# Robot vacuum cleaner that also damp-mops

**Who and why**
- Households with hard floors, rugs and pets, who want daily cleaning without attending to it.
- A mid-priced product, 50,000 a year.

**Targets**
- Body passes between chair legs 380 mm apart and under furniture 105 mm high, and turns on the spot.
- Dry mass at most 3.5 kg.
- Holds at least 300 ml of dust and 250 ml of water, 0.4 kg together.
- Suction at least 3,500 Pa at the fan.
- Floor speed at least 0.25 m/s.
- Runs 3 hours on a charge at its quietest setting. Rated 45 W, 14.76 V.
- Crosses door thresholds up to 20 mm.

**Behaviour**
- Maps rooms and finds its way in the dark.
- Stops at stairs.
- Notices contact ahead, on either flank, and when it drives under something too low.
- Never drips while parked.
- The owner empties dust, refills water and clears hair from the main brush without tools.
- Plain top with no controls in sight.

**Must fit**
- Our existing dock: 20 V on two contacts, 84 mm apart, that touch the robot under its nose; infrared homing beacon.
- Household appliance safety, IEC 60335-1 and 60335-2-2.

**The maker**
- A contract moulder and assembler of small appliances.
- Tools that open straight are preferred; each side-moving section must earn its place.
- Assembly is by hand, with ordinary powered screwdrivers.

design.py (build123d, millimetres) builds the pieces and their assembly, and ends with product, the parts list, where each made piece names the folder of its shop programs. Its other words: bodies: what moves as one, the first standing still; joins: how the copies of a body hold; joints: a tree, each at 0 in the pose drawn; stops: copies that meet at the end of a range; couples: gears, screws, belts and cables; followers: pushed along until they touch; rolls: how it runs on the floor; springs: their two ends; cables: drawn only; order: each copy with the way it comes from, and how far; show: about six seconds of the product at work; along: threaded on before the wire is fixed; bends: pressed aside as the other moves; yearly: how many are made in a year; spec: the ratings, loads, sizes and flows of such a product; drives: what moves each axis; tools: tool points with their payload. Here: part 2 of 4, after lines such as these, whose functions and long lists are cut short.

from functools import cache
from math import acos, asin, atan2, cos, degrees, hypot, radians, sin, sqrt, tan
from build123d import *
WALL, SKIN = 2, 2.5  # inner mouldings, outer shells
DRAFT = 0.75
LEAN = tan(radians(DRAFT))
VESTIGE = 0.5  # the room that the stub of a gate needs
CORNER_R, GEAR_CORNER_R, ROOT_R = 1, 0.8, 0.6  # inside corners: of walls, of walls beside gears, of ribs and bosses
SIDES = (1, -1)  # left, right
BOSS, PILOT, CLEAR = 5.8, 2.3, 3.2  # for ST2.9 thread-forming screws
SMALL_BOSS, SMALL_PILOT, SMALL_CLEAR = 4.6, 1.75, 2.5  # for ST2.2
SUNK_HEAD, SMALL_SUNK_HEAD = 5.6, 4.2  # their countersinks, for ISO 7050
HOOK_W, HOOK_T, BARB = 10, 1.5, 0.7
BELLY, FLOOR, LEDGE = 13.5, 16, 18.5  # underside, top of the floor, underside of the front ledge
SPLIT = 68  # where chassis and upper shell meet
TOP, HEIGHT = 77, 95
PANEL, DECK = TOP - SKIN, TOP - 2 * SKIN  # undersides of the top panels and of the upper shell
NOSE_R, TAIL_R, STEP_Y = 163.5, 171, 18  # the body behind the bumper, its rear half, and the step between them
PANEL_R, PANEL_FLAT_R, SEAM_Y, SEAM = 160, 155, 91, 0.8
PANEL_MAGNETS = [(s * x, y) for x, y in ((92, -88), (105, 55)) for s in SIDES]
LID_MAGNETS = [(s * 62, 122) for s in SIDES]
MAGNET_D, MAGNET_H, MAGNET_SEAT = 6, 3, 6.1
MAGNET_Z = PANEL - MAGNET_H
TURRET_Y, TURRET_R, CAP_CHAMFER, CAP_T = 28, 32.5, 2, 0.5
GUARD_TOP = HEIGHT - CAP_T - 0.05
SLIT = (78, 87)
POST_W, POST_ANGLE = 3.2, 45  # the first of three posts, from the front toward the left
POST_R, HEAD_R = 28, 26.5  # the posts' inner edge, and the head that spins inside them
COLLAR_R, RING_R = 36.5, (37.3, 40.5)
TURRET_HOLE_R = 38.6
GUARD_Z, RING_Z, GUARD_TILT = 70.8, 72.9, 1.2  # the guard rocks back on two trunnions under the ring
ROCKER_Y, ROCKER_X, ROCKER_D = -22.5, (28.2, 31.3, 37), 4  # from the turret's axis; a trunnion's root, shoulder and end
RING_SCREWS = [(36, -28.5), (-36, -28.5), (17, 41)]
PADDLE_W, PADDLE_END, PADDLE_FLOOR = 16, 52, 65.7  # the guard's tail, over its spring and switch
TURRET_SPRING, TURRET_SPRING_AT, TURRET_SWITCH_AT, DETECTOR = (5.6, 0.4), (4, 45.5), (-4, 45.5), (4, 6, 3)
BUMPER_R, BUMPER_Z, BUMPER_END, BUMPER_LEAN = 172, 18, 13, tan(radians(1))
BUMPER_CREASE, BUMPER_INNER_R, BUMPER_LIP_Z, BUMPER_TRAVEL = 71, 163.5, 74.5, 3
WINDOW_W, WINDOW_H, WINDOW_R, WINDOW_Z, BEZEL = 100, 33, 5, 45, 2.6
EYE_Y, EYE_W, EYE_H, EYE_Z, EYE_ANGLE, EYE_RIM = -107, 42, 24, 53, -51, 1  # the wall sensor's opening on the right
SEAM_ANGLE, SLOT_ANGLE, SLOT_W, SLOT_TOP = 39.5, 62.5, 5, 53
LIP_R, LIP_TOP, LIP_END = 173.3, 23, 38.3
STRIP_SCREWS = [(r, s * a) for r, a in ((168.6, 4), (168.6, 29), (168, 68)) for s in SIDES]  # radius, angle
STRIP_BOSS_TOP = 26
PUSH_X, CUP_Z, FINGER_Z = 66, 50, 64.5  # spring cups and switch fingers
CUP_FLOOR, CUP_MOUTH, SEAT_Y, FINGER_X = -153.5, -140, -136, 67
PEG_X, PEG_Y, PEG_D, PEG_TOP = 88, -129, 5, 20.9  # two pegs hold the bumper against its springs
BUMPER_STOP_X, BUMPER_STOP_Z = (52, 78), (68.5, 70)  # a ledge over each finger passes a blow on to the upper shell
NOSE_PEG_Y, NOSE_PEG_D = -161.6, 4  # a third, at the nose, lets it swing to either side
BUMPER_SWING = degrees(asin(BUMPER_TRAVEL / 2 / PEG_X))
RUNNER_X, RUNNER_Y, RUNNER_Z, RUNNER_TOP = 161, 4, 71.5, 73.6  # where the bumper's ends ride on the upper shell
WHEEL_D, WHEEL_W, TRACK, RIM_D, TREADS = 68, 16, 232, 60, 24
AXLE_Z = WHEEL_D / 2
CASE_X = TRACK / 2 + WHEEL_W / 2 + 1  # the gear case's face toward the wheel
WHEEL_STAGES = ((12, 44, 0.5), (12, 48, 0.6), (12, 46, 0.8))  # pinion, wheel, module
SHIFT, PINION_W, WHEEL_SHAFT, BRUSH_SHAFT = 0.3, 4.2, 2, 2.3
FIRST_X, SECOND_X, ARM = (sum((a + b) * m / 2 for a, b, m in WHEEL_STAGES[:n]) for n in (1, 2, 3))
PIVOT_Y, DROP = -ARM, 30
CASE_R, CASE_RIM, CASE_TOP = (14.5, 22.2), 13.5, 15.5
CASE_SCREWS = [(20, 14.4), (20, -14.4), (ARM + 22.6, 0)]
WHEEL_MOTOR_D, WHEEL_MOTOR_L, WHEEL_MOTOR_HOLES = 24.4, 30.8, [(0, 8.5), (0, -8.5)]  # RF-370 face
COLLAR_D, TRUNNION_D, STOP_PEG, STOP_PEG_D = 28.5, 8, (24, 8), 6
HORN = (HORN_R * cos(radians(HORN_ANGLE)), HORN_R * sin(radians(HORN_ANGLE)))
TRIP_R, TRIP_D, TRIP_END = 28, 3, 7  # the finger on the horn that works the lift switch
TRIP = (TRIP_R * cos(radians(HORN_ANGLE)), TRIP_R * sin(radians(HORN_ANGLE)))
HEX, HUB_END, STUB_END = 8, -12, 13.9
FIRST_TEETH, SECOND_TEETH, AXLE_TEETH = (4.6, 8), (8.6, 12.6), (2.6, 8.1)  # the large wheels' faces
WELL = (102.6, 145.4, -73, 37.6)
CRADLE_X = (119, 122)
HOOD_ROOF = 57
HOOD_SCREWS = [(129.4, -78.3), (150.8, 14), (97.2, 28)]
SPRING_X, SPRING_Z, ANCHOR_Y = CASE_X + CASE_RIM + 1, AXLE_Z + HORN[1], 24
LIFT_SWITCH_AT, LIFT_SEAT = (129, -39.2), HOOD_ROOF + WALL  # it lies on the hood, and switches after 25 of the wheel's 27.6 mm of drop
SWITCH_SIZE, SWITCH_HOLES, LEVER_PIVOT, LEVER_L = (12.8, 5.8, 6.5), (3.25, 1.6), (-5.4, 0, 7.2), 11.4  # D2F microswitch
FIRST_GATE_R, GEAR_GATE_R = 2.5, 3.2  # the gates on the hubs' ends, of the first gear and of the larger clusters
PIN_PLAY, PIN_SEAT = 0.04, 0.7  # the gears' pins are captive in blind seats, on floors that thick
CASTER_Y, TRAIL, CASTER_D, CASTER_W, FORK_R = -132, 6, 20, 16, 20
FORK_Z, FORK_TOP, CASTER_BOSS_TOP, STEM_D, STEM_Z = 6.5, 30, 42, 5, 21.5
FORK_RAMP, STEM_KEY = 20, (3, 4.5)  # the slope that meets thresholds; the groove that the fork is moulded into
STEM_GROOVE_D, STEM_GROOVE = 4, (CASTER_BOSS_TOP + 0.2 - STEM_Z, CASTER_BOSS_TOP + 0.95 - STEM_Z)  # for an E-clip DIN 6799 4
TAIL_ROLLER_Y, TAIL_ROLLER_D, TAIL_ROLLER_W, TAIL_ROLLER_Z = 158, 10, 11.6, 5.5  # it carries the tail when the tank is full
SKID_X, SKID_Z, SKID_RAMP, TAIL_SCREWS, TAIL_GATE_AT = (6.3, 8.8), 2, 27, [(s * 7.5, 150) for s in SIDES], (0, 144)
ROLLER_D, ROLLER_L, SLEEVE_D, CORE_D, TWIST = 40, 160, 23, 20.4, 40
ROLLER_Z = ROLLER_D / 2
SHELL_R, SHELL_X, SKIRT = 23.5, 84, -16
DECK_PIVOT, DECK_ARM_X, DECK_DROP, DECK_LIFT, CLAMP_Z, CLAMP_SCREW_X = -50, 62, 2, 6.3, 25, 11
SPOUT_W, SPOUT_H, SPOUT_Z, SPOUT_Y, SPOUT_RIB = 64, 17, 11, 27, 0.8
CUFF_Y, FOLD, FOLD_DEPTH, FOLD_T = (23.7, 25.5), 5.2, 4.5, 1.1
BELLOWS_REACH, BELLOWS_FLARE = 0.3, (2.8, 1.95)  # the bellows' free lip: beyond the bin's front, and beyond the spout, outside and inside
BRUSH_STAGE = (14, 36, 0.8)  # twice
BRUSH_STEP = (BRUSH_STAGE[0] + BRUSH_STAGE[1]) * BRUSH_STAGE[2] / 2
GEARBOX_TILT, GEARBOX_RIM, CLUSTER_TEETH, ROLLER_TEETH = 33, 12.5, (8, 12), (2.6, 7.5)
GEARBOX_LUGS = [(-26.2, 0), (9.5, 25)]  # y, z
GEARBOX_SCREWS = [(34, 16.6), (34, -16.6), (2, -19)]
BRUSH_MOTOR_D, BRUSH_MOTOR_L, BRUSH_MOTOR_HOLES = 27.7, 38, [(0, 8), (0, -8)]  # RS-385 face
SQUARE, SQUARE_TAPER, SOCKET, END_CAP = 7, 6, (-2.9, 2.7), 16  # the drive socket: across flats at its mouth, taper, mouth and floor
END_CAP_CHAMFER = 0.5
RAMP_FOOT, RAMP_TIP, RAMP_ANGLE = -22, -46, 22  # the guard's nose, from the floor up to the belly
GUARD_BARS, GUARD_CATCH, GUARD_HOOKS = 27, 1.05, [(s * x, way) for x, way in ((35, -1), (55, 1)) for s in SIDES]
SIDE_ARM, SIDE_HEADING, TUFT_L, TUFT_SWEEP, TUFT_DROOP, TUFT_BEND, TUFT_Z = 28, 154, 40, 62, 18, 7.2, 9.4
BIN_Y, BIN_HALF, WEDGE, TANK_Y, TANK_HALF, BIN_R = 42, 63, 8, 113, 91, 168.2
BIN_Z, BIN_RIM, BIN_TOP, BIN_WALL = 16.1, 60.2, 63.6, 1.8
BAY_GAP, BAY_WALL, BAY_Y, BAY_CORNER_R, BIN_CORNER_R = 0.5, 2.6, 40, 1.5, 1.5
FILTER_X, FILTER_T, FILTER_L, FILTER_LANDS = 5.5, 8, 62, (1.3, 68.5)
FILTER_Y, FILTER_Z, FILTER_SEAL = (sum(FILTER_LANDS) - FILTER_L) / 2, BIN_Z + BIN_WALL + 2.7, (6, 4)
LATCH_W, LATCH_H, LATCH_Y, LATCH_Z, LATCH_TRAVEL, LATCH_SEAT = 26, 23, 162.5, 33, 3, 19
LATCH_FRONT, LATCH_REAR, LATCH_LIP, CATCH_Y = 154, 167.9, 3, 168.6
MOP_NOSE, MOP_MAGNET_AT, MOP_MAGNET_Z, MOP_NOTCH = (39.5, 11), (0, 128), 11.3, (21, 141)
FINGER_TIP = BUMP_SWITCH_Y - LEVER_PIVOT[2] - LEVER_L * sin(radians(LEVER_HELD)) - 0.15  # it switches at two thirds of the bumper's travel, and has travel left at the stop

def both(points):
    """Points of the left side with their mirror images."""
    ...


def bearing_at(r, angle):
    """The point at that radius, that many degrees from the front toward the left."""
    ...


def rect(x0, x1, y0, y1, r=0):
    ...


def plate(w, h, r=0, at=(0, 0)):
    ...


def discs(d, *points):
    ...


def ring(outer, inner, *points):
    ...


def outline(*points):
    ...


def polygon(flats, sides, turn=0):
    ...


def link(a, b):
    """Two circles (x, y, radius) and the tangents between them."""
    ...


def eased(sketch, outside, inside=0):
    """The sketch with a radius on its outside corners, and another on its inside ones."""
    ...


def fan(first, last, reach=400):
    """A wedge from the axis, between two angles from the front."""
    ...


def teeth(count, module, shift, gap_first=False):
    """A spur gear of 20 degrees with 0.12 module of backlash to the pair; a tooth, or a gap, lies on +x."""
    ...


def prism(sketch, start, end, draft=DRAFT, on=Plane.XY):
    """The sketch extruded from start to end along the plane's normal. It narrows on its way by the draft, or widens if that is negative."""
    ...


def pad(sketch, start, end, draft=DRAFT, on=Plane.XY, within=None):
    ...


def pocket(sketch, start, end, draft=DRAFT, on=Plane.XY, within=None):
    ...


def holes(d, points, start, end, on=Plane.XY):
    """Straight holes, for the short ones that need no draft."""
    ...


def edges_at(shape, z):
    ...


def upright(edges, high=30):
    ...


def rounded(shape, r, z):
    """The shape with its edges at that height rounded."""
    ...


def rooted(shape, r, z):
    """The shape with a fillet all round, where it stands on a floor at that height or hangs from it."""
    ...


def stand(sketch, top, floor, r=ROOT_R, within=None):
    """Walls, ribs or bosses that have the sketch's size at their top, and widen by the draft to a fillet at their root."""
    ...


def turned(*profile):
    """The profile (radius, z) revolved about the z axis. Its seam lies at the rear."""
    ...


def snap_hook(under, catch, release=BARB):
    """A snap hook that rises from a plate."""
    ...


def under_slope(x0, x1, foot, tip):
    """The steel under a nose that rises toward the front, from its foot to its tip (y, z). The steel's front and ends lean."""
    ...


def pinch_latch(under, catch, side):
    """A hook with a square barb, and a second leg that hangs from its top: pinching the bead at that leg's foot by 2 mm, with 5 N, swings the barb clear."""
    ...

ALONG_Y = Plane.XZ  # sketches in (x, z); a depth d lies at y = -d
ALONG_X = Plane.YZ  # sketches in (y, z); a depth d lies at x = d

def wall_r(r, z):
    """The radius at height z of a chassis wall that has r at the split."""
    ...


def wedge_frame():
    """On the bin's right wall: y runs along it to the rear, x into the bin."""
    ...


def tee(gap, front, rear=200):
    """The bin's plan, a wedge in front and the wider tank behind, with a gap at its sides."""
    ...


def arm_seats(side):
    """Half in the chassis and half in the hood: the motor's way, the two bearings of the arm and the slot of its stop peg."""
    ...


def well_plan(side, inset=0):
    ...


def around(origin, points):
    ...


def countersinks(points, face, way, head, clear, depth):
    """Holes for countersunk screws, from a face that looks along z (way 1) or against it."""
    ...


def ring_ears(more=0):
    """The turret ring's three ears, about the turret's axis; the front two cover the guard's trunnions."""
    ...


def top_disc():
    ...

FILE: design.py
def seam_cut(way):
    """All that lies beyond the seam on that side, with the chamfer of the panel's edge."""
    edge = SEAM_Y - way * SEAM / 2
    return prism(outline((edge, PANEL - 1), (edge, TOP - 0.4), (edge - way * 1.4, TOP + 1), (way * 200, TOP + 1), (way * 200, PANEL - 1)), -200, 200, 0, ALONG_X)


def make_top_panel():
    with BuildPart() as panel:
        add(top_disc())
        add(seam_cut(1), mode=Mode.SUBTRACT)
        holes(2 * RING_R[1] + 0.6, [(0, TURRET_Y)], PANEL, TOP)
        pad(ring(9, MAGNET_SEAT, *PANEL_MAGNETS), PANEL, MAGNET_Z, 0)
    return panel.part


def make_rear_lid():
    with BuildPart() as lid:
        add(top_disc())
        add(seam_cut(-1), mode=Mode.SUBTRACT)
        pad(ring(9, MAGNET_SEAT, *LID_MAGNETS), PANEL, MAGNET_Z, 0)
    return lid.part


def make_turret_ring():
    inner, outer = RING_R
    with BuildPart() as trim:
        add(turned((inner, RING_Z), (TURRET_HOLE_R - 0.3, RING_Z), (TURRET_HOLE_R - 0.08, RING_Z + 0.4), (TURRET_HOLE_R - 0.08, PANEL), (outer, PANEL),
                   (outer, TOP - 0.2), (outer - 0.8, TOP + 0.3), (inner + 0.6, TOP + 0.3), (inner + 0.1, TOP - 0.2)))
        pad(ring_ears() - discs(2 * inner + 0.6), RING_Z, PANEL, 0)
        countersinks(RING_SCREWS, PANEL, 1, SMALL_SUNK_HEAD, SMALL_CLEAR, PANEL - RING_Z)
    return trim.part


def cap_line(depth):
    """The turret's top and chamfer, that far under the cap's face: radius and height of the corner, and height at the rim."""
    return TURRET_R - CAP_CHAMFER - depth * tan(radians(22.5)), HEIGHT - depth, HEIGHT - CAP_CHAMFER - depth * sqrt(2)


def cap_form(depth, reach=TURRET_R):
    """All under that line, with its corner rounded."""
    r, top, rim = cap_line(depth)
    with BuildPart() as form:
        add(turned((0, 70), (reach, 70), (reach, rim - (reach - TURRET_R)), (r, top), (0, top)))
        fillet(form.edges().filter_by(GeomType.CIRCLE).sort_by(Axis.Z)[-1], 1.6 - depth)
    return form.part


def make_turret_cap():
    with BuildPart() as cap:
        add(cap_form(0))
        add(cap_form(CAP_T, TURRET_R + 1), mode=Mode.SUBTRACT)
    return cap.part


def make_turret_guard():
    """Its posts stand at 60, 180 and 300 degrees from +x."""
    low, high, inner = *SLIT, TURRET_R - WALL
    post = plate(POST_W + 4, high - low + 1, 0, (0, (low + high) / 2)) - [plate(8, high - low, 2, (s * (POST_W / 2 + 4), (low + high) / 2)) for s in SIDES]
    square, (root, shoulder, end) = Rot(0, 0, -guard_turn()), ROCKER_X
    with BuildPart() as guard:
        add(turned((0, GUARD_Z), (COLLAR_R + 0.1, GUARD_Z), (COLLAR_R, TOP - 0.2), (COLLAR_R - 0.5, TOP + 0.3), (TURRET_R + 1.6, TOP + 0.3), (TURRET_R + 0.9, low), (0, low)))
        pad(discs(2 * TURRET_R + 0.1), high, HEIGHT, 1, within=cap_form(CAP_T + 0.05, TURRET_R + 1))
        pocket(discs(4), GUARD_TOP, GUARD_TOP - VESTIGE, 30)  # a dimple for the gate, under the cap
        with PolarLocations(0, 3, 60):
            pad(post, inner - 2, TURRET_R + 1, 0, ALONG_X, within=prism(discs(2 * TURRET_R - 0.4), low - 1, high + 1, 0))
        # two lugs with the trunnions, and the paddle
        pad(square * rect(-shoulder, shoulder, ROCKER_Y - 3, ROCKER_Y + 3), GUARD_Z, RING_Z - 0.2, 0)
        pad(square * rect(-PADDLE_W / 2, PADDLE_W / 2, 0, PADDLE_END, 1), GUARD_Z, RING_Z - 0.02, 0)
        add(guard_room(), mode=Mode.SUBTRACT)
        for side in SIDES:
            add(square * prism(discs(ROCKER_D, (ROCKER_Y, GUARD_Z)), side * root, side * end, 0, ALONG_X))
        pad(square * discs(TURRET_SPRING[0] - 1.2, TURRET_SPRING_AT), GUARD_Z, GUARD_Z - 1.5, 0)
        # a rib behind each post, from the collar to the roof
        with PolarLocations(0, 3, 60):
            pad(rect(POST_R, inner + 1.6, -POST_W / 2 + 0.25, POST_W / 2 - 0.25), PANEL + 0.3, HEIGHT, -DRAFT, within=guard_room())
    return guard.part


def guard_room():
    inner = TURRET_R - WALL
    return turned((0, GUARD_Z - 1), (COLLAR_R - 1.9, GUARD_Z - 1), (COLLAR_R - WALL, PANEL + 0.3), (inner + 1.4, PANEL + 0.3), (inner, TOP + 0.3), (inner - 0.2, 91), (inner - 1.9, 92.7), (0, 92.7))


def guard_turn():
    return POST_ANGLE - 150


# ================================================================ bumper
def bumper_r(z, depth=0):
    return BUMPER_R - (z - BUMPER_Z) * BUMPER_LEAN - depth


def bumper_cone(depth):
    """All that lies deeper than that under the bumper's face."""
    return turned((0, 0), (bumper_r(0, depth), 0), (bumper_r(100, depth), 100), (0, 100))


def bumper_half():
    return prism(rect(-200, 200, -200, BUMPER_END), BUMPER_Z, HEIGHT)


def bumper_room():
    return bumper_half() & turned((0, BUMPER_Z), (bumper_r(BUMPER_Z, SKIN), BUMPER_Z), (bumper_r(BUMPER_CREASE - 0.5, SKIN), BUMPER_CREASE - 0.5), (167.2, 73.4), (BUMPER_INNER_R, BUMPER_LIP_Z), (0, BUMPER_LIP_Z))


def window_shape(more):
    return plate(WINDOW_W + 2 * more, WINDOW_H + 2 * more, WINDOW_R + more, (0, WINDOW_Z))


def window_core():
    """The front window's hole and the rebate round it."""
    return prism(window_shape(-2), 158, 200, 0, ALONG_Y) + (prism(window_shape(BEZEL + 0.7), 150, 200, 0, ALONG_Y) - bumper_cone(1))


def eye_core(inset=0):
    """The wall sensor's opening, drawn toward -x."""
    return prism(plate(EYE_W - 2 * inset, EYE_H - 2 * inset, 9.5 - inset, (EYE_Y, EYE_Z)), -132, -200, -DRAFT, ALONG_X) + prism(plate(EYE_W - 2 * inset, EYE_H - 2 * inset, 9.5 - inset, (EYE_Y, EYE_Z)), -132, -100, DRAFT, ALONG_X)


def eye_rim():
    """A narrow band round the wall sensor's opening, sunk to the level of its bezel."""
    return eye_core(-EYE_RIM) - bumper_cone(0.4)


def bumper_slot():
    slot = link((0, BUMPER_Z - 5, SLOT_W / 2 + 0.3), (0, SLOT_TOP - SLOT_W / 2, SLOT_W / 2 - 0.2))
    return Rot(0, 0, SLOT_ANGLE) * prism(slot, BUMPER_R - 6, BUMPER_R + 3, 0, ALONG_Y)


def boss_tops():
    """All under the sloping tops of the strip's bosses."""
    return turned((0, 0), (180, 0), (180, STRIP_BOSS_TOP + 5), (160, STRIP_BOSS_TOP - 1), (0, STRIP_BOSS_TOP - 1))


def strip_screw_points():
    return [bearing_at(r, a) for r, a in STRIP_SCREWS]


def stop_gap(angle):
    """How far the bumper closes on the body at that angle from the front: slid right back, or swung to that side."""
    along, across = cos(radians(angle)), abs(sin(radians(angle)))
    return max(BUMPER_TRAVEL * along, BUMPER_TRAVEL / 2 * along - NOSE_PEG_Y * sin(radians(BUMPER_SWING)) * across)


def make_bumper():
    skin = turned((0, BUMPER_Z), (BUMPER_R, BUMPER_Z), (bumper_r(BUMPER_CREASE), BUMPER_CREASE), (168.8, 75.3), (BUMPER_INNER_R + 0.6, 76.5), (BUMPER_INNER_R, 76), (BUMPER_INNER_R, BUMPER_LIP_Z), (0, BUMPER_LIP_Z))
    inside = bumper_cone(1)
    groove = outline((-3.6, -BUMPER_R - 0.1), (0, -BUMPER_R + 0.7), (0.9, -BUMPER_R - 0.3), (0, -BUMPER_R - 2))
    with BuildPart() as bumper:
        add(skin & bumper_half())
        add(bumper_room(), mode=Mode.SUBTRACT)
        # bosses of the lower strip; the front four have flat noses that pass a blow on to the chassis, as the ledges do to the upper shell
        noses = [Rot(0, 0, a) * rect(-SMALL_BOSS / 2, SMALL_BOSS / 2, -r - 5, -wall_r(NOSE_R, STRIP_BOSS_TOP) - stop_gap(a), ROOT_R) for r, a in STRIP_SCREWS[:4]]
        outer = [link((*bearing_at(r, a), SMALL_BOSS / 2), (*bearing_at(r + 5, a), SMALL_BOSS / 2)) for r, a in STRIP_SCREWS[4:]]
        pad(Sketch([boss.face() for boss in noses + outer]), STRIP_BOSS_TOP + 5, BUMPER_Z, DRAFT, within=inside & boss_tops())
        ledges = Sketch([rect(s * BUMPER_STOP_X[0], s * BUMPER_STOP_X[1], -BUMPER_R, 0).face() for s in SIDES])
        pad(ledges - discs(2 * NOSE_R, (0, -BUMPER_TRAVEL)), *BUMPER_STOP_Z, 0, within=inside)
        pocket(discs(SMALL_PILOT, *strip_screw_points()), BUMPER_Z, STRIP_BOSS_TOP - 1.2, 0.55)
        # cups for the springs, which also guide it, and fingers for the switches
        pad(discs(9.8, *both([(PUSH_X, CUP_Z)])), -CUP_MOUTH, 165, -DRAFT, ALONG_Y, within=inside)
        pocket(discs(7.2, *both([(PUSH_X, CUP_Z)])), -CUP_MOUTH, -CUP_FLOOR, DRAFT, ALONG_Y)
        pad(discs(3.2, *both([(FINGER_X, FINGER_Z)])), -FINGER_TIP, 165, -DRAFT, ALONG_Y, within=inside)
        # runners under the lip, on which its ends ride
        for side in SIDES:
            runner = outline(*[(side * x, z) for x, z in ((RUNNER_X, RUNNER_Z + 0.2), (168.6, RUNNER_Z + 0.2), (168, 74), (BUMPER_INNER_R + 0.6, 74.8), (BUMPER_INNER_R + 0.6, RUNNER_TOP), (RUNNER_X, RUNNER_TOP))])
            pad(runner, 0, -2 * RUNNER_Y, 0, ALONG_Y, within=prism(plate(400, 2, 0, (0, RUNNER_Y)), TOP, SPLIT, 0))
        add([window_core(), eye_core(), eye_rim(), bumper_slot()], mode=Mode.SUBTRACT)
        # the seam on the left
        add(Rot(0, 0, SEAM_ANGLE) * Solid.extrude(Pos(0, 0, BUMPER_Z) * groove.face(), (0, 57 * BUMPER_LEAN, 57)), mode=Mode.SUBTRACT)
    return bumper.part


def make_bumper_strip():
    under, half = BUMPER_Z - WALL, prism(rect(-200, 200, -200, BUMPER_END), BUMPER_Z, 0) + prism(rect(-200, 200, -200, BUMPER_END), BUMPER_Z, 30)
    with BuildPart() as strip:
        add(turned((159.5, under), (BUMPER_R - 3.6, under), (BUMPER_R - 1.5, BUMPER_Z), (159.5, BUMPER_Z)) & half)
        lip = turned((165, under), (LIP_R - 2.4, under), (LIP_R - 0.5, under + 1), (LIP_R + 0.05, BUMPER_Z), (LIP_R - 0.05, LIP_TOP), (BUMPER_R + 0.1, LIP_TOP), (BUMPER_R + 0.03, BUMPER_Z), (165, BUMPER_Z))
        add(lip & half & (prism(fan(-110, LIP_END), BUMPER_Z, 30) + prism(fan(-110, LIP_END), BUMPER_Z, 0)))
        # pegs that run in the chassis' slots, and the screws' countersinks
        tabs = [link((s * PEG_X, PEG_Y, PEG_D / 2 + 0.6), (s * PEG_X, PEG_Y - 8, PEG_D / 2 + 0.6)) for s in SIDES]
        pad(discs(SMALL_SUNK_HEAD + 1.4, *strip_screw_points()[-2:]) + tabs, under, BUMPER_Z, 0)
        pad(discs(PEG_D, *both([(PEG_X, PEG_Y)])) + discs(NOSE_PEG_D, (0, NOSE_PEG_Y)), BUMPER_Z, PEG_TOP, 0)
        countersinks(strip_screw_points(), under, -1, SMALL_SUNK_HEAD, SMALL_CLEAR, WALL)
    return strip.part


def make_front_window():
    with BuildPart() as window:
        pad(window_shape(0), 150, 200, 0, ALONG_Y, within=bumper_cone(-0.2) - bumper_cone(0.95))
        pad(window_shape(-2.2), 150, 200, 0, ALONG_Y, within=bumper_cone(0.5) - bumper_cone(1.8))
    return window.part


def make_window_bezel():
    with BuildPart() as bezel:
        pad(window_shape(BEZEL) - window_shape(0.3), 150, 200, 0, ALONG_Y, within=bumper_cone(-0.5) - bumper_cone(0.95))
        fillet(bezel.faces().filter_by(GeomType.CONE).sort_by(Axis.Y)[0].outer_wire().edges(), 0.6)
    return bezel.part


def make_sensor_bezel():
    with BuildPart() as bezel:
        add(eye_core(0.05) & (bumper_cone(0.5) - bumper_cone(2.6)))
        add(eye_core(2.4), mode=Mode.SUBTRACT)
    return bezel.part


# ================================================================ wheel modules
# The arm's pieces: x from the pivot to the axle, z outward from the case's face.
def case_plan(inset=0):
    return link((0, 0, CASE_R[0] - inset), (ARM, 0, CASE_R[1] - inset))


def gate_track(at, r, face, way):
    """A groove round a gear's pin, in which the stub of the hub's gate runs clear; the hub bears on the land inside it."""
    pocket(ring(2 * r + 2.2, 2 * r - 1.7, at), face, face + way * 0.4, 0)


def make_gear_case():
    axle = (ARM, 0)
    with BuildPart() as case:
        pad(case_plan() + discs(SMALL_BOSS + 0.6, CASE_SCREWS[2]), 0, CASE_RIM)
        pocket(case_plan(WALL), CASE_RIM, WALL)
        fillet(edges_at(case.part, WALL), GEAR_CORNER_R)
        pad(discs(SMALL_BOSS, *CASE_SCREWS), CASE_RIM, WALL, -DRAFT)
        pocket(discs(SMALL_PILOT, *CASE_SCREWS), CASE_RIM, WALL, 0.55)
        # the collar round the motor is the arm's inner bearing
        pad(ring(COLLAR_D, WHEEL_MOTOR_D + 0.3), 0, -7.5, 0.55)
        fillet(edges_at(case.part, 0).filter_by(lambda edge: edge.is_closed).sort_by(SortBy.LENGTH)[0], GEAR_CORNER_R)
        holes(6.3, [(0, 0)], 0, WALL)
        holes(CLEAR, WHEEL_MOTOR_HOLES, 0, WALL)
        pad(discs(5.6, (SECOND_X, 0)), 0, -1.1, 0)
        holes(2 + PIN_PLAY, [(FIRST_X, 0)], PIN_SEAT, WALL)
        gate_track((FIRST_X, 0), FIRST_GATE_R, WALL, -1)
        holes(3 + PIN_PLAY, [(SECOND_X, 0)], PIN_SEAT - 1, WALL)
        # seat of the 6800 bearing
        add(rooted(prism(discs(23, axle), 1, -5.5), GEAR_CORNER_R, 0))
        with Locations(axle):
            add(turned((0, -6), (8.2, -6), (8.2, -4), (9.48, -4), (9.48, -1.2), (9.52, 1.5), (10, WALL), (0, WALL)), mode=Mode.SUBTRACT)
    return case.part


def make_gear_cover(side):
    axle = (ARM, 0)
    with BuildPart() as cover:
        pad(case_plan(0.2) + discs(SMALL_BOSS + 0.4, CASE_SCREWS[2]) + link((0, 0, 9), (*HORN, 3.5)), CASE_RIM, CASE_TOP, 0)
        pad((case_plan(WALL + 0.15) - case_plan(WALL + 1.3)) & (rect(-20, -3, -30, 30) + rect(ARM - 6, ARM + 14, -30, 30)), CASE_RIM, CASE_RIM - 1.5, 0)
        pad(discs(14.2, axle), CASE_RIM, 9)
        with Locations(axle):  # seat of the 685 bearing
            add(turned((0, 9), (5.9, 9), (5.51, 9.4), (5.48, 11.5), (5.48, 14), (4.2, 14), (4.2, CASE_TOP), (0, CASE_TOP)), mode=Mode.SUBTRACT)
        pad(discs(TRUNNION_D + 3), CASE_TOP, CASE_TOP + 2.4, 0)
        pad(discs(TRUNNION_D), CASE_TOP + 2.4, CASE_TOP + 5, 0)
        pad(discs(STOP_PEG_D + 0.08, STOP_PEG), CASE_TOP, CASE_TOP + 5, 0.55)
        pocket(discs(4.6) + discs(2.6, STOP_PEG), CASE_TOP + 5, CASE_TOP)
        pad(discs(5.6, (SECOND_X, 0)), CASE_TOP, CASE_TOP + 1.1, 0)
        holes(2 + PIN_PLAY, [(FIRST_X, 0)], CASE_RIM, CASE_TOP - PIN_SEAT + 0.1)
        holes(3 + PIN_PLAY, [(SECOND_X, 0)], CASE_RIM, CASE_TOP - PIN_SEAT + 1.1)
        gate_track((SECOND_X, 0), GEAR_GATE_R, CASE_RIM, 1)
        holes(SMALL_CLEAR, [*CASE_SCREWS, HORN], CASE_RIM, CASE_TOP)
        pad(discs(TRIP_D, TRIP), TRIP_END, CASE_RIM, -0.55)
        if side < 0:
            mirror(about=Plane.XZ, mode=Mode.REPLACE)
    return cover.part


def motor_pinion(stage, shaft):
    """Reamed, and pressed on the knurled end of a motor's shaft."""
    with BuildPart() as pinion:
        pad(teeth(stage[0], stage[2], SHIFT), 0, PINION_W, 0)
        add(turned((0, 0), (shaft / 2 + 0.2, 0), (shaft / 2, 0.2), (shaft / 2, PINION_W), (0, PINION_W)), mode=Mode.SUBTRACT)
    return pinion.part


def make_wheel_pinion():
    return motor_pinion(WHEEL_STAGES[0], WHEEL_SHAFT)


def make_brush_pinion():
    return motor_pinion(BRUSH_STAGE, BRUSH_SHAFT)


def wheel_teeth(stage):
    return teeth(stage[1], stage[2], -SHIFT, gap_first=True)


def web_ring(stage, hub):
    return ring(stage[2] * (stage[1] - 3.1) - 3.2, hub)


def make_first_gear():
    count, _, module = WHEEL_STAGES[1]
    with BuildPart() as gear:
        pad(wheel_teeth(WHEEL_STAGES[0]), *FIRST_TEETH, 0)
        pad(teeth(count, module, SHIFT), FIRST_TEETH[1], CASE_RIM - 0.2, 0)
        pocket(web_ring(WHEEL_STAGES[0], 2 * FIRST_GATE_R + 1.8), FIRST_TEETH[0], FIRST_TEETH[1] - 1.8, 0)
        pad(discs(2 * FIRST_GATE_R + 1.4), FIRST_TEETH[0], WALL + 0.2, 0)
        pocket(discs(2.12), CASE_RIM, 0, 0)
    return gear.part


def make_second_gear():
    count, _, module = WHEEL_STAGES[2]
    with BuildPart() as gear:
        pad(wheel_teeth(WHEEL_STAGES[1]), *SECOND_TEETH, 0)
        pad(teeth(count, module, SHIFT), WALL + 0.2, SECOND_TEETH[0], 0)
        pocket(web_ring(WHEEL_STAGES[1], 2 * GEAR_GATE_R + 2), SECOND_TEETH[0] + WALL, SECOND_TEETH[1], 0)
        pad(discs(2 * GEAR_GATE_R + 1.6), SECOND_TEETH[1], CASE_RIM - 0.2, 0)
        pocket(discs(3.12), CASE_RIM, 0, 0)
    return gear.part


def make_axle_gear():
    with BuildPart() as gear:
        pad(wheel_teeth(WHEEL_STAGES[2]), *AXLE_TEETH, 0)
        pocket(web_ring(WHEEL_STAGES[2], 7), AXLE_TEETH[1], AXLE_TEETH[0] + 2.4)
        # journals for the 6800 and the 685 bearing, and the hexagon that drives the wheel
        add(turned((0, -4), (4.7, -4), (4.99, -3.6), (5.02, -1.6), (5.02, 1), (6.2, 1), (6.2, 3), (3.3, 3), (3.3, 9), (2.52, 9), (2.52, 11.6), (2.49, STUB_END - 0.4), (2.1, STUB_END), (0, STUB_END)))
        pad(polygon(HEX, 6), -4, HUB_END + 0.3, 0.55)
        pocket(discs(PILOT), HUB_END + 0.3, 7, 0.55)
    return gear.part


def rim_profile():
    middle, half = -1 - WHEEL_W / 2, WHEEL_W / 2
    return [(RIM_D / 2 - 0.5, middle - half), (RIM_D / 2, middle), (RIM_D / 2 - 0.5, middle + half)]


def make_wheel():
    low, middle, high = (z for _, z in rim_profile())
    with BuildPart() as wheel:
        add(turned((0, low), *rim_profile(), (0, high)))
        pocket(discs(RIM_D - 4.4), high, middle + 1)
        pocket(discs(RIM_D - 4.4), low, middle - 1)
        pad(discs(12.6), middle, -4)
        pad(discs(12.6), middle, HUB_END - WALL)
        fillet(edges_at(wheel.part, middle + 1) + edges_at(wheel.part, middle - 1), CORNER_R)
        with PolarLocations(0, 6):
            pad(rect(5.5, RIM_D / 2 - 1.5, -0.7, 0.7), middle, HUB_END - WALL + 0.3)
        pocket(polygon(HEX + 0.1, 6), -4, HUB_END, 0.55)
        holes(CLEAR, [(0, 0)], HUB_END - WALL, HUB_END)
    return wheel.part


def make_tyre():
    low, middle, high = (z for _, z in rim_profile())
    crown = turned((0, low), (WHEEL_D / 2 - 1, low), (WHEEL_D / 2 - 0.08, low + 1.5), (WHEEL_D / 2, middle), (WHEEL_D / 2 - 0.08, high - 1.5), (WHEEL_D / 2 - 1, high), (0, high))
    lug = outline((RIM_D / 2, -2.9), (WHEEL_D / 2 + 1, -2.2), (WHEEL_D / 2 + 1, 2.2), (RIM_D / 2, 2.9))
    with BuildPart() as tyre:
        for turn, edge in ((0, high), (180 / TREADS, low)):
            pad(discs(WHEEL_D - 4), middle, edge)
            with PolarLocations(0, TREADS, turn):
                pad(lug, middle, edge, within=crown)
        add(turned((0, low), *rim_profile(), (0, high)), mode=Mode.SUBTRACT)
    return tyre.part


def hood_form(wall):
    """The hood's room, grown by that wall: a box with an arch over the wheel."""
    inset, roof, r = WALL - wall, HOOD_ROOF + wall, CORNER_R + wall
    arch = prism(discs(WHEEL_D + 2.8 + 2 * wall, (0, AXLE_Z)), WELL[0] - 5, WELL[1], 0, ALONG_X) & prism(rect(WELL[0] + inset, CASE_X + 2.4 - inset, -50, 50), AXLE_Z, HEIGHT)
    arch = arch.fillet(r, arch.edges().filter_by(GeomType.ELLIPSE)) & prism(plate(400, 200), HOOD_ROOF - WALL, HEIGHT, 0)
    return rounded(prism(well_plan(1, inset), AXLE_Z, roof), r, roof) + arch


def make_wheel_hood(side):
    (x, y), (apart, up) = LIFT_SWITCH_AT, SWITCH_HOLES
    with BuildPart() as hood:
        add(hood_form(WALL))
        pad(Sketch([link((u, v, 4), (u + (124 - u) / 3, v * 0.8, 4)).face() for u, v in HOOD_SCREWS]), AXLE_Z, AXLE_Z + WALL, 0)
        pad(outline((ANCHOR_Y - 3, HOOD_ROOF + 1), (ANCHOR_Y + 11, HOOD_ROOF + 1), (ANCHOR_Y + 2.5, SPRING_Z + 3.2), (ANCHOR_Y - 2.8, SPRING_Z + 3.2)), SPRING_X - 2, SPRING_X + 2, 0, ALONG_X,
            within=prism(rect(SPRING_X - 1.1, SPRING_X + 1.1, 0, 60), HOOD_ROOF, HEIGHT))
        add(hood_form(0), mode=Mode.SUBTRACT)
        stand(rect(*CRADLE_X, WELL[2] + 1, PIVOT_Y + 16.6), AXLE_Z, HOOD_ROOF, CORNER_R, hood_form(WALL / 2))
        add(arm_seats(1), mode=Mode.SUBTRACT)
        # slot for the spring's horn and its finger, pins for the lift switch, eye for the spring
        finger = rect(CASE_X + TRIP_END - 0.6, SPRING_X, PIVOT_Y + TRIP[0] - 2.1, PIVOT_Y + TRIP[0] + 2.1)
        pocket(rect(SPRING_X - 1.7, SPRING_X + 1.7, PIVOT_Y - 13.4, PIVOT_Y + 13.6, 0.7) + finger, HOOD_ROOF, HOOD_ROOF + WALL, 0)
        pad(discs(2.06, *[(x + s * apart, y - up) for s in SIDES]), LIFT_SEAT, LIFT_SEAT + 2.9, 0)
        add(anchor_eye(1), mode=Mode.SUBTRACT)
        holes(CLEAR, HOOD_SCREWS, AXLE_Z, AXLE_Z + WALL)
        if side < 0:
            mirror(about=Plane.YZ, mode=Mode.REPLACE)
    return hood.part


def anchor_eye(side):
    return prism(discs(2.5, (ANCHOR_Y, SPRING_Z)), side * (SPRING_X - 1.6), side * 200, 0, ALONG_X)


def make_spring(outer, wire, length):
    """The room that a coil takes as fitted; the wheel spring's two hooks aren't drawn"""
    with BuildPart() as spring:
        pad(ring(outer, outer - 2 * wire), 0, length, 0)
    return spring.part


# ================================================================ caster and tail roller
def caster_axle_way():
    return prism(discs(2.96, (TRAIL, CASTER_D / 2)), -40, 40, 0, ALONG_X)


def under_fork_ramp():
    return prism(outline((0, FORK_Z), (-40, FORK_Z + 40 * tan(radians(FORK_RAMP))), (-40, FORK_Z)), -40, 40, 0, ALONG_X)

def make_caster_fork():
    with BuildPart() as fork:
        add(turned((0, FORK_Z), (FORK_R, FORK_Z), (FORK_R - 0.3, 21.5), (FORK_R - 2.3, 23.5), (4.7, 23.5), (4.5, FORK_TOP), (0, FORK_TOP)))
        fillet(edges_at(fork.part, 23.5).sort_by(SortBy.LENGTH)[0], CORNER_R)
        room = turned((0, FORK_Z), (FORK_R - 1.7, FORK_Z), (FORK_R - 2, 20.7), (FORK_R - 2.8, 21.5), (0, 21.5))
        cheeks = prism(Sketch([plate(2, 50, 0, (s * (CASTER_W / 2 + 1.4), 0)).face() for s in SIDES]), FORK_Z, 22, -DRAFT)
        add(room - rooted(cheeks, CORNER_R, 21.5), mode=Mode.SUBTRACT)
        add([under_fork_ramp(), Pos(0, 0, STEM_Z) * make_caster_stem(), caster_axle_way()], mode=Mode.SUBTRACT)
    return fork.part


def make_caster_roller():
    r, half = CASTER_D / 2, CASTER_W / 2
    with BuildPart() as roller:
        with BuildSketch(Plane.XZ):
            with BuildLine():
                ThreePointArc((r - 1.6, -half), (r, 0), (r - 1.6, half))
                Polyline((r - 1.6, half), (1.68, half), (1.6, 0), (1.68, -half), (r - 1.6, -half))
            make_face()
        revolve(axis=Axis.Z)
        for side in SIDES:
            pocket(ring(2 * r - 6, 6), side * half, side, 2)
    return roller.part


def tail_axle_way():
    return prism(discs(2.96, (TAIL_ROLLER_Y, TAIL_ROLLER_Z)), -SKID_X[1] - 1, 40, 0, ALONG_X)


def make_tail_bracket():
    """Two skids that lead a threshold under the tail roller and bear its axle, and the seat of the mop's magnet."""
    foot, root = TAIL_ROLLER_Y - 2, MOP_MAGNET_Z + 0.5
    skid = outline((foot - (root - SKID_Z) / tan(radians(SKID_RAMP)), root), (foot, SKID_Z), (foot + 4.5, SKID_Z), (foot + 6.5, SKID_Z + 2), (foot + 7.4, root))
    with BuildPart() as bracket:
        pad(rect(-12.5, 12.5, MOP_MAGNET_AT[1] - 8, TAIL_ROLLER_Y + 8, 4), BELLY, MOP_MAGNET_Z, 45)
        for side in SIDES:
            pad(skid, 0, side * 20, 0, ALONG_X, within=prism(rect(side * SKID_X[0], side * SKID_X[1], 100, 200), SKID_Z, root, -DRAFT))
        pad(discs(SMALL_BOSS, *TAIL_SCREWS), root, BELLY - 7.4)
        pocket(discs(SMALL_PILOT, *TAIL_SCREWS), BELLY, BELLY - 6.2, 0.55)
        holes(MAGNET_SEAT, [MOP_MAGNET_AT], MOP_MAGNET_Z, BELLY)
        add(tail_axle_way(), mode=Mode.SUBTRACT)
    return bracket.part


def make_tail_roller():
    r, half = TAIL_ROLLER_D / 2, TAIL_ROLLER_W / 2
    with BuildPart() as roller:
        add(turned((1.68, -half), (r - 0.8, -half), (r - 0.08, 0.8 - half), (r, 0), (r - 0.08, half - 0.8), (r - 0.8, half), (1.68, half), (1.6, 0)))
    return roller.part


def stem_profile():
    r, top = STEM_D / 2, CASTER_BOSS_TOP + 3 - STEM_Z
    return [(0, 0), (r - 0.4, 0), (r, 0.4), (r, top - 0.4), (r - 0.4, top), (0, top)]


def make_caster_stem():
    with BuildPart() as stem:
        add(turned(*stem_profile()))
        for groove in (STEM_KEY, STEM_GROOVE):
            pocket(ring(8, STEM_GROOVE_D), *groove, 0)
    return stem.part


# ================================================================ brush deck, about the roller's axis
def shell_form(r, x0, x1, skirt_draft, corner=0):
    """A half round over the roller with a skirt under it, and that radius round its ends."""
    hood = prism(discs(2 * r), x0 - 5, x1 + 5, 0, ALONG_X) & prism(rect(x0, x1, -40, 40), 0, 40)
    if corner:
        hood = hood.fillet(corner, hood.edges().filter_by(GeomType.ELLIPSE))
    return hood + prism(rect(x0, x1, -r, r, corner), 0, SKIRT, skirt_draft)


def spout_shape(more=0):
    return plate(SPOUT_W + 2 * more, SPOUT_H + 2 * more, 4 + more, (0, SPOUT_Z))


def spout_way():
    return prism(spout_shape(-1.6), -60, -4, DRAFT, ALONG_Y) & prism(plate(200, 200), -50, 50, 0)


def gearbox_pins():
    """What the shell's left end leaves free for the gearbox: the bearing's boss and two pilot holes."""
    return [prism(discs(21.6), SHELL_X - 3, SHELL_X + 1, 0, ALONG_X), prism(discs(PILOT, *GEARBOX_LUGS), SHELL_X + 1, SHELL_X - 8.2, 0.55, ALONG_X)]


def guard_hook_places():
    return [Location((x, way * (SHELL_R + 1.6), 0), (0, 0, 90 - 90 * way)) for x, way in GUARD_HOOKS]


def make_brush_shell():
    (front_y, _), (rear_y, rear_z) = GEARBOX_LUGS
    with BuildPart() as shell:
        add(shell_form(SHELL_R, -SHELL_X, SHELL_X + 3, DRAFT))
        pad(spout_shape(), -SPOUT_Y, -6, -DRAFT, ALONG_Y)
        # two ribs at the spout's end lock the bellows' cuff on it
        pad(plate(SPOUT_W - 10, SPOUT_H + 2 * SPOUT_RIB, 0, (0, SPOUT_Z)), -SPOUT_Y, 1 - SPOUT_Y, 0, ALONG_Y)
        # pocket of the roller's end cap
        box = rect(-SHELL_X - 11, -SHELL_X + 1, -END_CAP / 2 - 2.2, END_CAP / 2 + 2.2)
        add(prism(box, 0, END_CAP / 2 + WALL) + prism(box, 0, SKIRT))
        fillet(shell.edges(Select.NEW).filter_by(lambda edge: edge.center().Z > SKIRT + 1), CORNER_R)
        # two arms with their pivot pins
        for x in (DECK_ARM_X, -DECK_ARM_X):
            pad(link((DECK_PIVOT, 0, 3), (-SHELL_R + 2, 0, 3)), x - 3, x + 3, 0, ALONG_X, within=prism(plate(4, 200, 0, (x, 0)), 0, 5) + prism(plate(4, 200, 0, (x, 0)), 0, -5))
            pad(discs(4, (DECK_PIVOT, 0)), x - 5.6, x + 5.6, 0, ALONG_X)
        # catches of the guard and bosses of the gearbox
        pad(Sketch([plate(HOOK_W, 3, 0, (x, way * SHELL_R)).face() for x, way in GUARD_HOOKS]), -1.5, GUARD_CATCH - 0.05, 0)
        pad(link((front_y, 0, BOSS / 2), (-SHELL_R + 2, 0, BOSS / 2)), SHELL_X - 9.4, SHELL_X + 1, 0, ALONG_X)
        pad(rect(SHELL_X - 9.4, SHELL_X + 1, rear_y - BOSS / 2, rear_y + BOSS / 2), rear_z + BOSS / 2, 15, -DRAFT)
        add(shell_form(SHELL_R - WALL, -SHELL_X + WALL, SHELL_X - WALL, -DRAFT, CORNER_R), mode=Mode.SUBTRACT)
        # the pocket's end flares, so that the roller swings in with its square already in the socket
        flare = outline((-SHELL_X + 5, END_CAP / 2), (-SHELL_X - 7.1, END_CAP / 2), (-SHELL_X - 8.7, -4), (-SHELL_X - 8.9, SKIRT), (-SHELL_X + 5, SKIRT))
        seat = prism(plate(400, END_CAP + 0.1), END_CAP / 2, SKIRT, -DRAFT) & prism(flare, -20, 20, 0, ALONG_Y)
        corners = edges_at(seat, END_CAP / 2) + upright(seat.edges(), 5)
        add(seat.fillet(ROOT_R, corners.filter_by(lambda edge: edge.center().X < -SHELL_X + 4)), mode=Mode.SUBTRACT)
        pocket(plate(100, 100), SHELL_X, SHELL_X + 10, 0, ALONG_X)
        add([spout_way(), *gearbox_pins()], mode=Mode.SUBTRACT)
    return shell.part


def make_deck_clamp():
    with BuildPart() as clamp:
        pad(plate(2 * CLAMP_SCREW_X + 8, 11, 3), 0, WALL, 0)
        pad(Sketch([plate(2.8, 3.9, 0, (s * 4, 0)).face() for s in SIDES]), 0, ROLLER_Z + 2.15 - CLAMP_Z, 0)
        holes(CLEAR, both([(CLAMP_SCREW_X, 0)]), 0, WALL)
    return clamp.part


def gearbox_frame():
    """On the shell's left end: x from the roller to the motor, z outward."""
    return Location(Plane((SHELL_X, 0, 0), x_dir=(0, -sin(radians(GEARBOX_TILT)), cos(radians(GEARBOX_TILT))), z_dir=(1, 0, 0)))


def gearbox_lug_points():
    return [tuple((gearbox_frame().inverse() * Pos(SHELL_X, y, z)).position)[:2] for y, z in GEARBOX_LUGS]


def gearbox_plan(inset=0):
    return link((0, 0, 17.8 - inset), (BRUSH_STEP, 0, 17.8 - inset)) + link((BRUSH_STEP + 1, 0, 17.2 - inset), (2 * BRUSH_STEP, 0, 14.5 - inset))


def make_brush_gearbox():
    motor = (2 * BRUSH_STEP, 0)
    with BuildPart() as box:
        pad(gearbox_plan() + discs(SMALL_BOSS + 0.6, *GEARBOX_SCREWS), 0, GEARBOX_RIM)
        pocket(eased(gearbox_plan(1.8), 0, 3), GEARBOX_RIM, WALL)
        fillet(edges_at(box.part, WALL), GEAR_CORNER_R)
        pad(discs(SMALL_BOSS, *GEARBOX_SCREWS), GEARBOX_RIM, WALL, -DRAFT)
        pad(Sketch([link((x, y, 3.8), (x, y * 0.7, 3.8)).face() for x, y in gearbox_lug_points()]), 0, WALL, 0)
        pocket(discs(SMALL_PILOT, *GEARBOX_SCREWS), GEARBOX_RIM, WALL, 0.55)
        pad(discs(21.3), 0, -2.9, 0)
        add(turned((0, -3), (7.8, -3), (7.8, -1.9), (8.98, -1.9), (8.98, 0.8), (9, 1.6), (9.4, WALL), (0, WALL)), mode=Mode.SUBTRACT)  # seat of the 6701 bearing
        holes(10.2, [motor], 0, WALL)
        holes(2.8, around(motor, BRUSH_MOTOR_HOLES), 0, WALL)
        holes(3 + PIN_PLAY, [(BRUSH_STEP, 0)], PIN_SEAT, WALL)
        holes(CLEAR, gearbox_lug_points(), 0, WALL)
    return box.part


def make_brush_gearbox_cover():
    with BuildPart() as cover:
        pad(gearbox_plan(0.2) + discs(SMALL_BOSS + 0.4, *GEARBOX_SCREWS), GEARBOX_RIM, GEARBOX_RIM + WALL, 0)
        pad((gearbox_plan(1.95) - gearbox_plan(3.1)) & (rect(-20, -5, -30, 30) + rect(2 * BRUSH_STEP + 3, 60, -30, 30)), GEARBOX_RIM, GEARBOX_RIM - 1.5, 0)
        holes(4.2, [(0, 0)], GEARBOX_RIM, GEARBOX_RIM + WALL)
        pad(discs(5.6, (BRUSH_STEP, 0)), GEARBOX_RIM + WALL, GEARBOX_RIM + WALL + 1.2, 0)
        holes(3 + PIN_PLAY, [(BRUSH_STEP, 0)], GEARBOX_RIM, PIN_SEAT + 14.2)
        gate_track((BRUSH_STEP, 0), GEAR_GATE_R, GEARBOX_RIM, 1)
        holes(SMALL_CLEAR, GEARBOX_SCREWS, GEARBOX_RIM, GEARBOX_RIM + WALL)
    return cover.part


def make_brush_cluster():
    count, _, module = BRUSH_STAGE
    with BuildPart() as gear:
        pad(wheel_teeth(BRUSH_STAGE), *CLUSTER_TEETH, 0)
        pad(teeth(count, module, SHIFT), WALL + 0.2, CLUSTER_TEETH[0], 0)
        pocket(web_ring(BRUSH_STAGE, 2 * GEAR_GATE_R + 2), CLUSTER_TEETH[0] + WALL, CLUSTER_TEETH[1], 0)
        pad(discs(2 * GEAR_GATE_R + 1.6), CLUSTER_TEETH[1], GEARBOX_RIM - 0.2, 0)
        pocket(discs(3.12), GEARBOX_RIM, 0, 0)
    return gear.part


def make_roller_gear():
    with BuildPart() as gear:
        pad(wheel_teeth(BRUSH_STAGE), *ROLLER_TEETH, 0)
        pocket(web_ring(BRUSH_STAGE, 11), ROLLER_TEETH[0] + 2.2, ROLLER_TEETH[1], 0)
        add(turned((0, -2.9), (5.6, -2.9), (5.97, -2.5), (6.02, -0.5), (6.02, 2.1), (6.7, 2.1), (6.7, 3), (3.2, 3), (3.1, GEARBOX_RIM - 0.2), (2, GEARBOX_RIM - 0.2), (2, GEARBOX_RIM + 1.7), (1.7, GEARBOX_RIM + WALL), (0, GEARBOX_RIM + WALL)))
        pocket(plate(SQUARE, SQUARE, 1.2), *SOCKET, SQUARE_TAPER)
        pocket(discs(3), SOCKET[1], 10.5, 1)
    return gear.part


def core_profile(gap=0):
    return [(CORE_D / 2 + gap, -ROLLER_L / 2), (CORE_D / 2 - ROLLER_L * tan(radians(0.55)) + gap, ROLLER_L / 2 - 1)]


def make_roller_core():
    (r0, z0), (r1, z1) = core_profile()
    with BuildPart() as core:
        add(turned((0, z0), (r0, z0), (r1, z1), (0, z1)))
        # the square has the socket's taper, with 0.1 of play on each flat
        more = (SHELL_X + SOCKET[0] - z1) * tan(radians(SQUARE_TAPER)) - 0.1
        pad(plate(SQUARE + 2 * more, SQUARE + 2 * more, 1.5), z1, SHELL_X + SOCKET[1] - 0.3, SQUARE_TAPER)
        # hollow from the idle end, where the 697 bearing sits
        add(turned((0, z0), (8.9, z0), (8.57, z0 + 0.4), (8.53, z0 + 5), (7.9, z0 + 5), (r1 - 2.2, z1 - 2.2), (1.3, z1 - 2.2), (1.1, SHELL_X + 0.6), (0, SHELL_X + 0.6)), mode=Mode.SUBTRACT)
    return core.part


def chevron(section, turn):
    """The section swept along the roller, twisted one way to the middle and back again."""
    halves = []
    for end in (-ROLLER_L / 2 + 0.5, ROLLER_L / 2 - 1.5):
        face = (Rot(0, 0, turn - TWIST / 2) * section).face()
        halves.append(Solid.extrude_linear_with_rotation(face, (0, 0, 0), (0, 0, end), TWIST if end > 0 else -TWIST))
    return halves


def make_roller_blades():
    (r0, z0), (r1, z1) = core_profile(0.05)
    blade = outline((SLEEVE_D / 2 - 0.8, -1.2), (ROLLER_D / 2, -0.6), (ROLLER_D / 2, 0.6), (SLEEVE_D / 2 - 0.8, 1.2))
    with BuildPart() as sleeve:
        add(turned((r0, z0), (SLEEVE_D / 2, z0), (SLEEVE_D / 2, z1), (r1, z1)))
        for turn in (0, 180):
            add(chevron(blade, turn))
        for side in SIDES:  # gaps for the guard's bars
            pocket(ring(ROLLER_D + 2, SLEEVE_D + 4), side * GUARD_BARS - 2.2, side * GUARD_BARS + 2.2, 0)
    return sleeve.part


def make_bristle_strip():
    """A row of nylon tufts on a backing strip."""
    back = ring(SLEEVE_D + 3, SLEEVE_D + 0.1) & outline((0, 0), (20, -4), (20, 4))
    with BuildPart() as strip:
        add(chevron(back, 0))
        for z in (k * 6 + 3 for k in range(-13, 13)):
            if abs(abs(z) - GUARD_BARS) > 4:
                with Locations(Location((0, 0, z), (0, 0, TWIST * (abs(z) / (ROLLER_L / 2 - 1) - 0.5)))):
                    pad(discs(2.6), SLEEVE_D / 2 + 0.8, ROLLER_D / 2 - 0.15, -7, ALONG_X)
    return strip.part


def make_roller_cap():
    """The idle end's bearing block; z runs along the roller from its outer face."""
    depth = SHELL_X + 7 - ROLLER_L / 2
    with BuildPart() as cap:
        for end, draft in ((depth - 2, DRAFT), (0, 45)):
            pad(rect(-END_CAP / 2, END_CAP / 2, SKIRT, END_CAP / 2, 1), END_CAP_CHAMFER, end, draft)
        pocket(Sketch([rect(-END_CAP / 2 + 1.8, END_CAP / 2 - 1.8, *ys, 0.6).face() for ys in ((SKIRT + 1.8, -8), (-6.4, END_CAP / 2 - 1.8))]), 0, depth - 4)
        add(turned((0, depth - 3), (4.7, depth - 3), (4.7, depth), (3.52, depth), (3.52, depth + 2.6), (3.49, depth + 4.6), (3.1, depth + 5), (0, depth + 5)))
        pocket(discs(3.6), depth - 4, depth + 3.2)
    return cap.part


def make_felt_ring(outer=15.6, inner=9.4):
    with BuildPart() as felt:
        pad(ring(outer, inner), 0, 2, 0)
    return felt.part


def make_drive_felt():
    """It keeps hair from the gearbox's bearing."""
    return make_felt_ring(20, 10.4)


def under_ramp():
    """All under the guard's sloping nose."""
    under, rise = SKIRT - WALL, (RAMP_FOOT - RAMP_TIP) * tan(radians(RAMP_ANGLE))
    return under_slope(-SHELL_X - 2, SHELL_X - 0.4, (RAMP_FOOT, under), (RAMP_TIP, under + rise))


def make_brush_guard():
    """It hangs on four square barbs. Pinched at the rear two, it drops there and slides off the front two."""
    under, edge, rise = SKIRT - WALL, SHELL_R + 5, (RAMP_FOOT - RAMP_TIP) * tan(radians(RAMP_ANGLE))
    # two finger tabs at the rear; they meet the belly when the deck is fully up
    tab = DECK_PIVOT + (BELLY - ROLLER_Z - SKIRT * cos(radians(DECK_LIFT))) / sin(radians(DECK_LIFT))
    tabs = [(48, edge), (45, tab), (18, tab), (15, edge)]
    plan = outline((SHELL_X - 0.4, edge), *tabs, *[(-x, y) for x, y in tabs[::-1]], (-SHELL_X - 2, edge), (-SHELL_X - 11.5, 12), (-SHELL_X - 11.5, -12), (-SHELL_X - 2, -SHELL_R), (SHELL_X - 0.4, -SHELL_R))
    bays = [(-ROLLER_L / 2 - 0.5, -GUARD_BARS - 1.1), (-GUARD_BARS + 1.1, GUARD_BARS - 1.1), (GUARD_BARS + 1.1, ROLLER_L / 2 - 0.5)]
    ramp = outline((RAMP_FOOT + 1, under), (RAMP_FOOT, under), (RAMP_TIP, under + rise), (RAMP_TIP, under + rise + 1.1), (RAMP_TIP + 3, under + rise + 0.8),
                   (-SHELL_R - 0.05, SKIRT + 0.7), (-SHELL_R - 0.05, SKIRT), (RAMP_FOOT + 1, SKIRT))
    with BuildPart() as guard:
        pad(plan, SKIRT, under, 30)
        pad(ramp, -SHELL_X - 2, SHELL_X - 0.4, 0, ALONG_X)
        pocket(Sketch([rect(x0, x1, -14, 14, 1).face() for x0, x1 in bays]), under, SKIRT, 0)
        for way, height in ((-1, 2.8), (1, 1.8)):
            pad(Sketch([plate(16, 1.5, 0, (x, way * (SHELL_R + 0.8))).face() for x in (-72, 0, 72)]), SKIRT, SKIRT + height, 0)
        pad(Sketch([plate(1.2, 6, 0, (x, SHELL_R - 6.6)).face() for x in (-SHELL_X + 3, SHELL_X - 2.6)]), SKIRT, SKIRT + 1.6, 0)
        for place, (x, way) in zip(guard_hook_places(), GUARD_HOOKS):
            with Locations(place):
                if way > 0:
                    pinch_latch(under, GUARD_CATCH, x / abs(x))
                else:
                    snap_hook(under, GUARD_CATCH, 0)
        add(under_ramp(), mode=Mode.SUBTRACT)
    return guard.part


def make_scraper():
    with BuildPart() as lip:
        pad(plate(ROLLER_L - 2, 6, 1), 0, 1.5, 0)
    return lip.part


def lip_plane():
    """The bellows' lip leans with the bin's front wall."""
    return Plane(Location((0, BIN_Y + BELLOWS_REACH, SPOUT_Z), (90 + DRAFT, 0, 0)))


def bellows_form(inner):
    """From the cuff that is stretched over the spout's ribs, through two thin folds and the neck in the bay's wall, to a lip that the bin bends back."""
    folds = [(CUFF_Y[1] + k * FOLD / 2, FOLD_DEPTH * (k % 2) + FOLD_T, FOLD_DEPTH * (k % 2)) for k in range(1, 5)]
    sections = (*[(y, 1.3, -0.3) for y in CUFF_Y], *folds, (BAY_Y - BAY_WALL - 0.6, 1.2, 0), (BAY_Y + 0.3, 1.2, 0), (BAY_Y + 1, 1.4, 0.6))
    lip = lip_plane().location * Pos(0, -SPOUT_Z) * spout_shape(BELLOWS_FLARE[inner]).face()
    with BuildPart() as form:
        loft([*(ALONG_Y.offset(-y) * spout_shape(more[inner]).face() for y, *more in sections), lip], ruled=True)
    return form.part


def make_bellows():
    with BuildPart() as bellows:
        add(bellows_form(inner=False))
        for y0, y1 in ((BAY_Y - BAY_WALL - 1.2, BAY_Y - BAY_WALL), (BAY_Y, BAY_Y + 0.9)):
            pad(spout_shape(3), -y0, -y1, 0, ALONG_Y)
        add(bellows_form(inner=True), mode=Mode.SUBTRACT)
    return bellows.part


# ================================================================ side brush, about its axis
def tuft_frame():
    """At the end of an arm: x along the bristles."""
    return Location((SIDE_ARM, 0, TUFT_Z), (0, 0, TUFT_SWEEP)) * Rot(0, TUFT_DROOP, 0)


def make_side_brush(drilled=True):
    """The hub with three soft arms, each with a socket for its tuft"""
    heel, tip = (tuple((tuft_frame() * Pos(along, 0, 0)).position)[:2] for along in (-3, 3))
    with BuildPart() as hub:
        add(turned((0, 5.5), (9, 5.5), (10.5, 7), (10.5, TUFT_Z + 1.6), (6, BELLY - 0.6), (0, BELLY - 0.6)))
        with PolarLocations(0, 3):
            pad(link((6, 0, 3), (*heel, 2.4)), TUFT_Z - 1.6, TUFT_Z + 1.6, 0)
            for end in (TUFT_Z - 5, TUFT_Z + 2.4):
                pad(link((*heel, 3.2), (*tip, 3.2)), TUFT_Z, end)
            if drilled:
                pocket(discs(3.2), 0, 10, 0, Plane(tuft_frame() * Location(ALONG_X)))
        pocket(ring(16.6, 10), 5.5, TUFT_Z + 0.4, 2)
        pocket(polygon(4.92, 4, 45), BELLY, 9.2, 0)
        holes(SMALL_CLEAR, [(0, 0)], 5, 10)
        holes(5.4, [(0, 0)], 5, 7.6)
    return hub.part


def make_tuft():
    with BuildPart() as tuft:
        pad(discs(3.28), 0, 9, 0, ALONG_X)
        for k in range(-4, 5):
            with Locations(Location((7, 0.27 * k, 0.5 * (-1) ** k * (abs(k) < 4)), (0, -TUFT_BEND + 0.5 * (-1) ** k, 2.7 * k))):
                pad(discs(0.85), 0, TUFT_L - 7 - k % 3, -0.4, ALONG_X)
    return tuft.part


# ================================================================ bin and tank
def bin_plan(inset=0, front=0):
    """The bin's plan, or the part of it behind front, with its corners rounded."""
    recess = plate(LATCH_W + 5.2 + 2 * inset, 30, 0, (0, LATCH_FRONT - 0.7 + 15 - inset))
    plan = (tee(-inset, BIN_Y + inset) & discs(2 * (BIN_R - inset)) & rect(-100, 100, front, 200)) - recess
    return eased(plan, BIN_CORNER_R + BIN_WALL - inset, BIN_CORNER_R - 0.3 + inset)


def rim_plan(inset=0, front=0):
    """The same at the rim, where the draft has widened it."""
    return bin_plan(inset - (BIN_RIM - BIN_Z) * LEAN, front)


def wedge_plan(inset, rear):
    """The front part of the bin's plan, which takes the dust."""
    side = [(BIN_HALF - inset + (y - BIN_Y) * tan(radians(WEDGE)), y) for y in (BIN_Y + inset, rear)]
    return outline(*side, *[(-x, y) for x, y in side[::-1]])


def dust_room():
    """At each end of the filter a square land for its seal stands in the room, between two ribs that hold it."""
    floor, rear = BIN_Z + BIN_WALL, TANK_Y - 1
    grown, guides = (BIN_RIM - floor) * LEAN, []
    for land, way, tip in zip(FILTER_LANDS, (-1, 1), (FILTER_Y + 3.2, FILTER_Y + FILTER_L - 1.6)):
        guides += [rect(FILTER_X - 1, FILTER_X + FILTER_T + 1, land + way * 0.4, land + way * 6)]
        guides += [rect(x, x + 1.4, tip - (way > 0) * (x + 1) * tan(radians(WEDGE)), land + way * 6) for x in (FILTER_X - 2.05, FILTER_X + FILTER_T + 0.65)]
    free = eased(wedge_plan(BIN_WALL - grown, rear + grown) - [wedge_frame() * guide for guide in guides], CORNER_R - 0.1)
    return rounded(prism(eased(wedge_plan(BIN_WALL, rear), BIN_CORNER_R), floor, BIN_RIM, -DRAFT), CORNER_R, floor) & prism(free, BIN_RIM, floor)
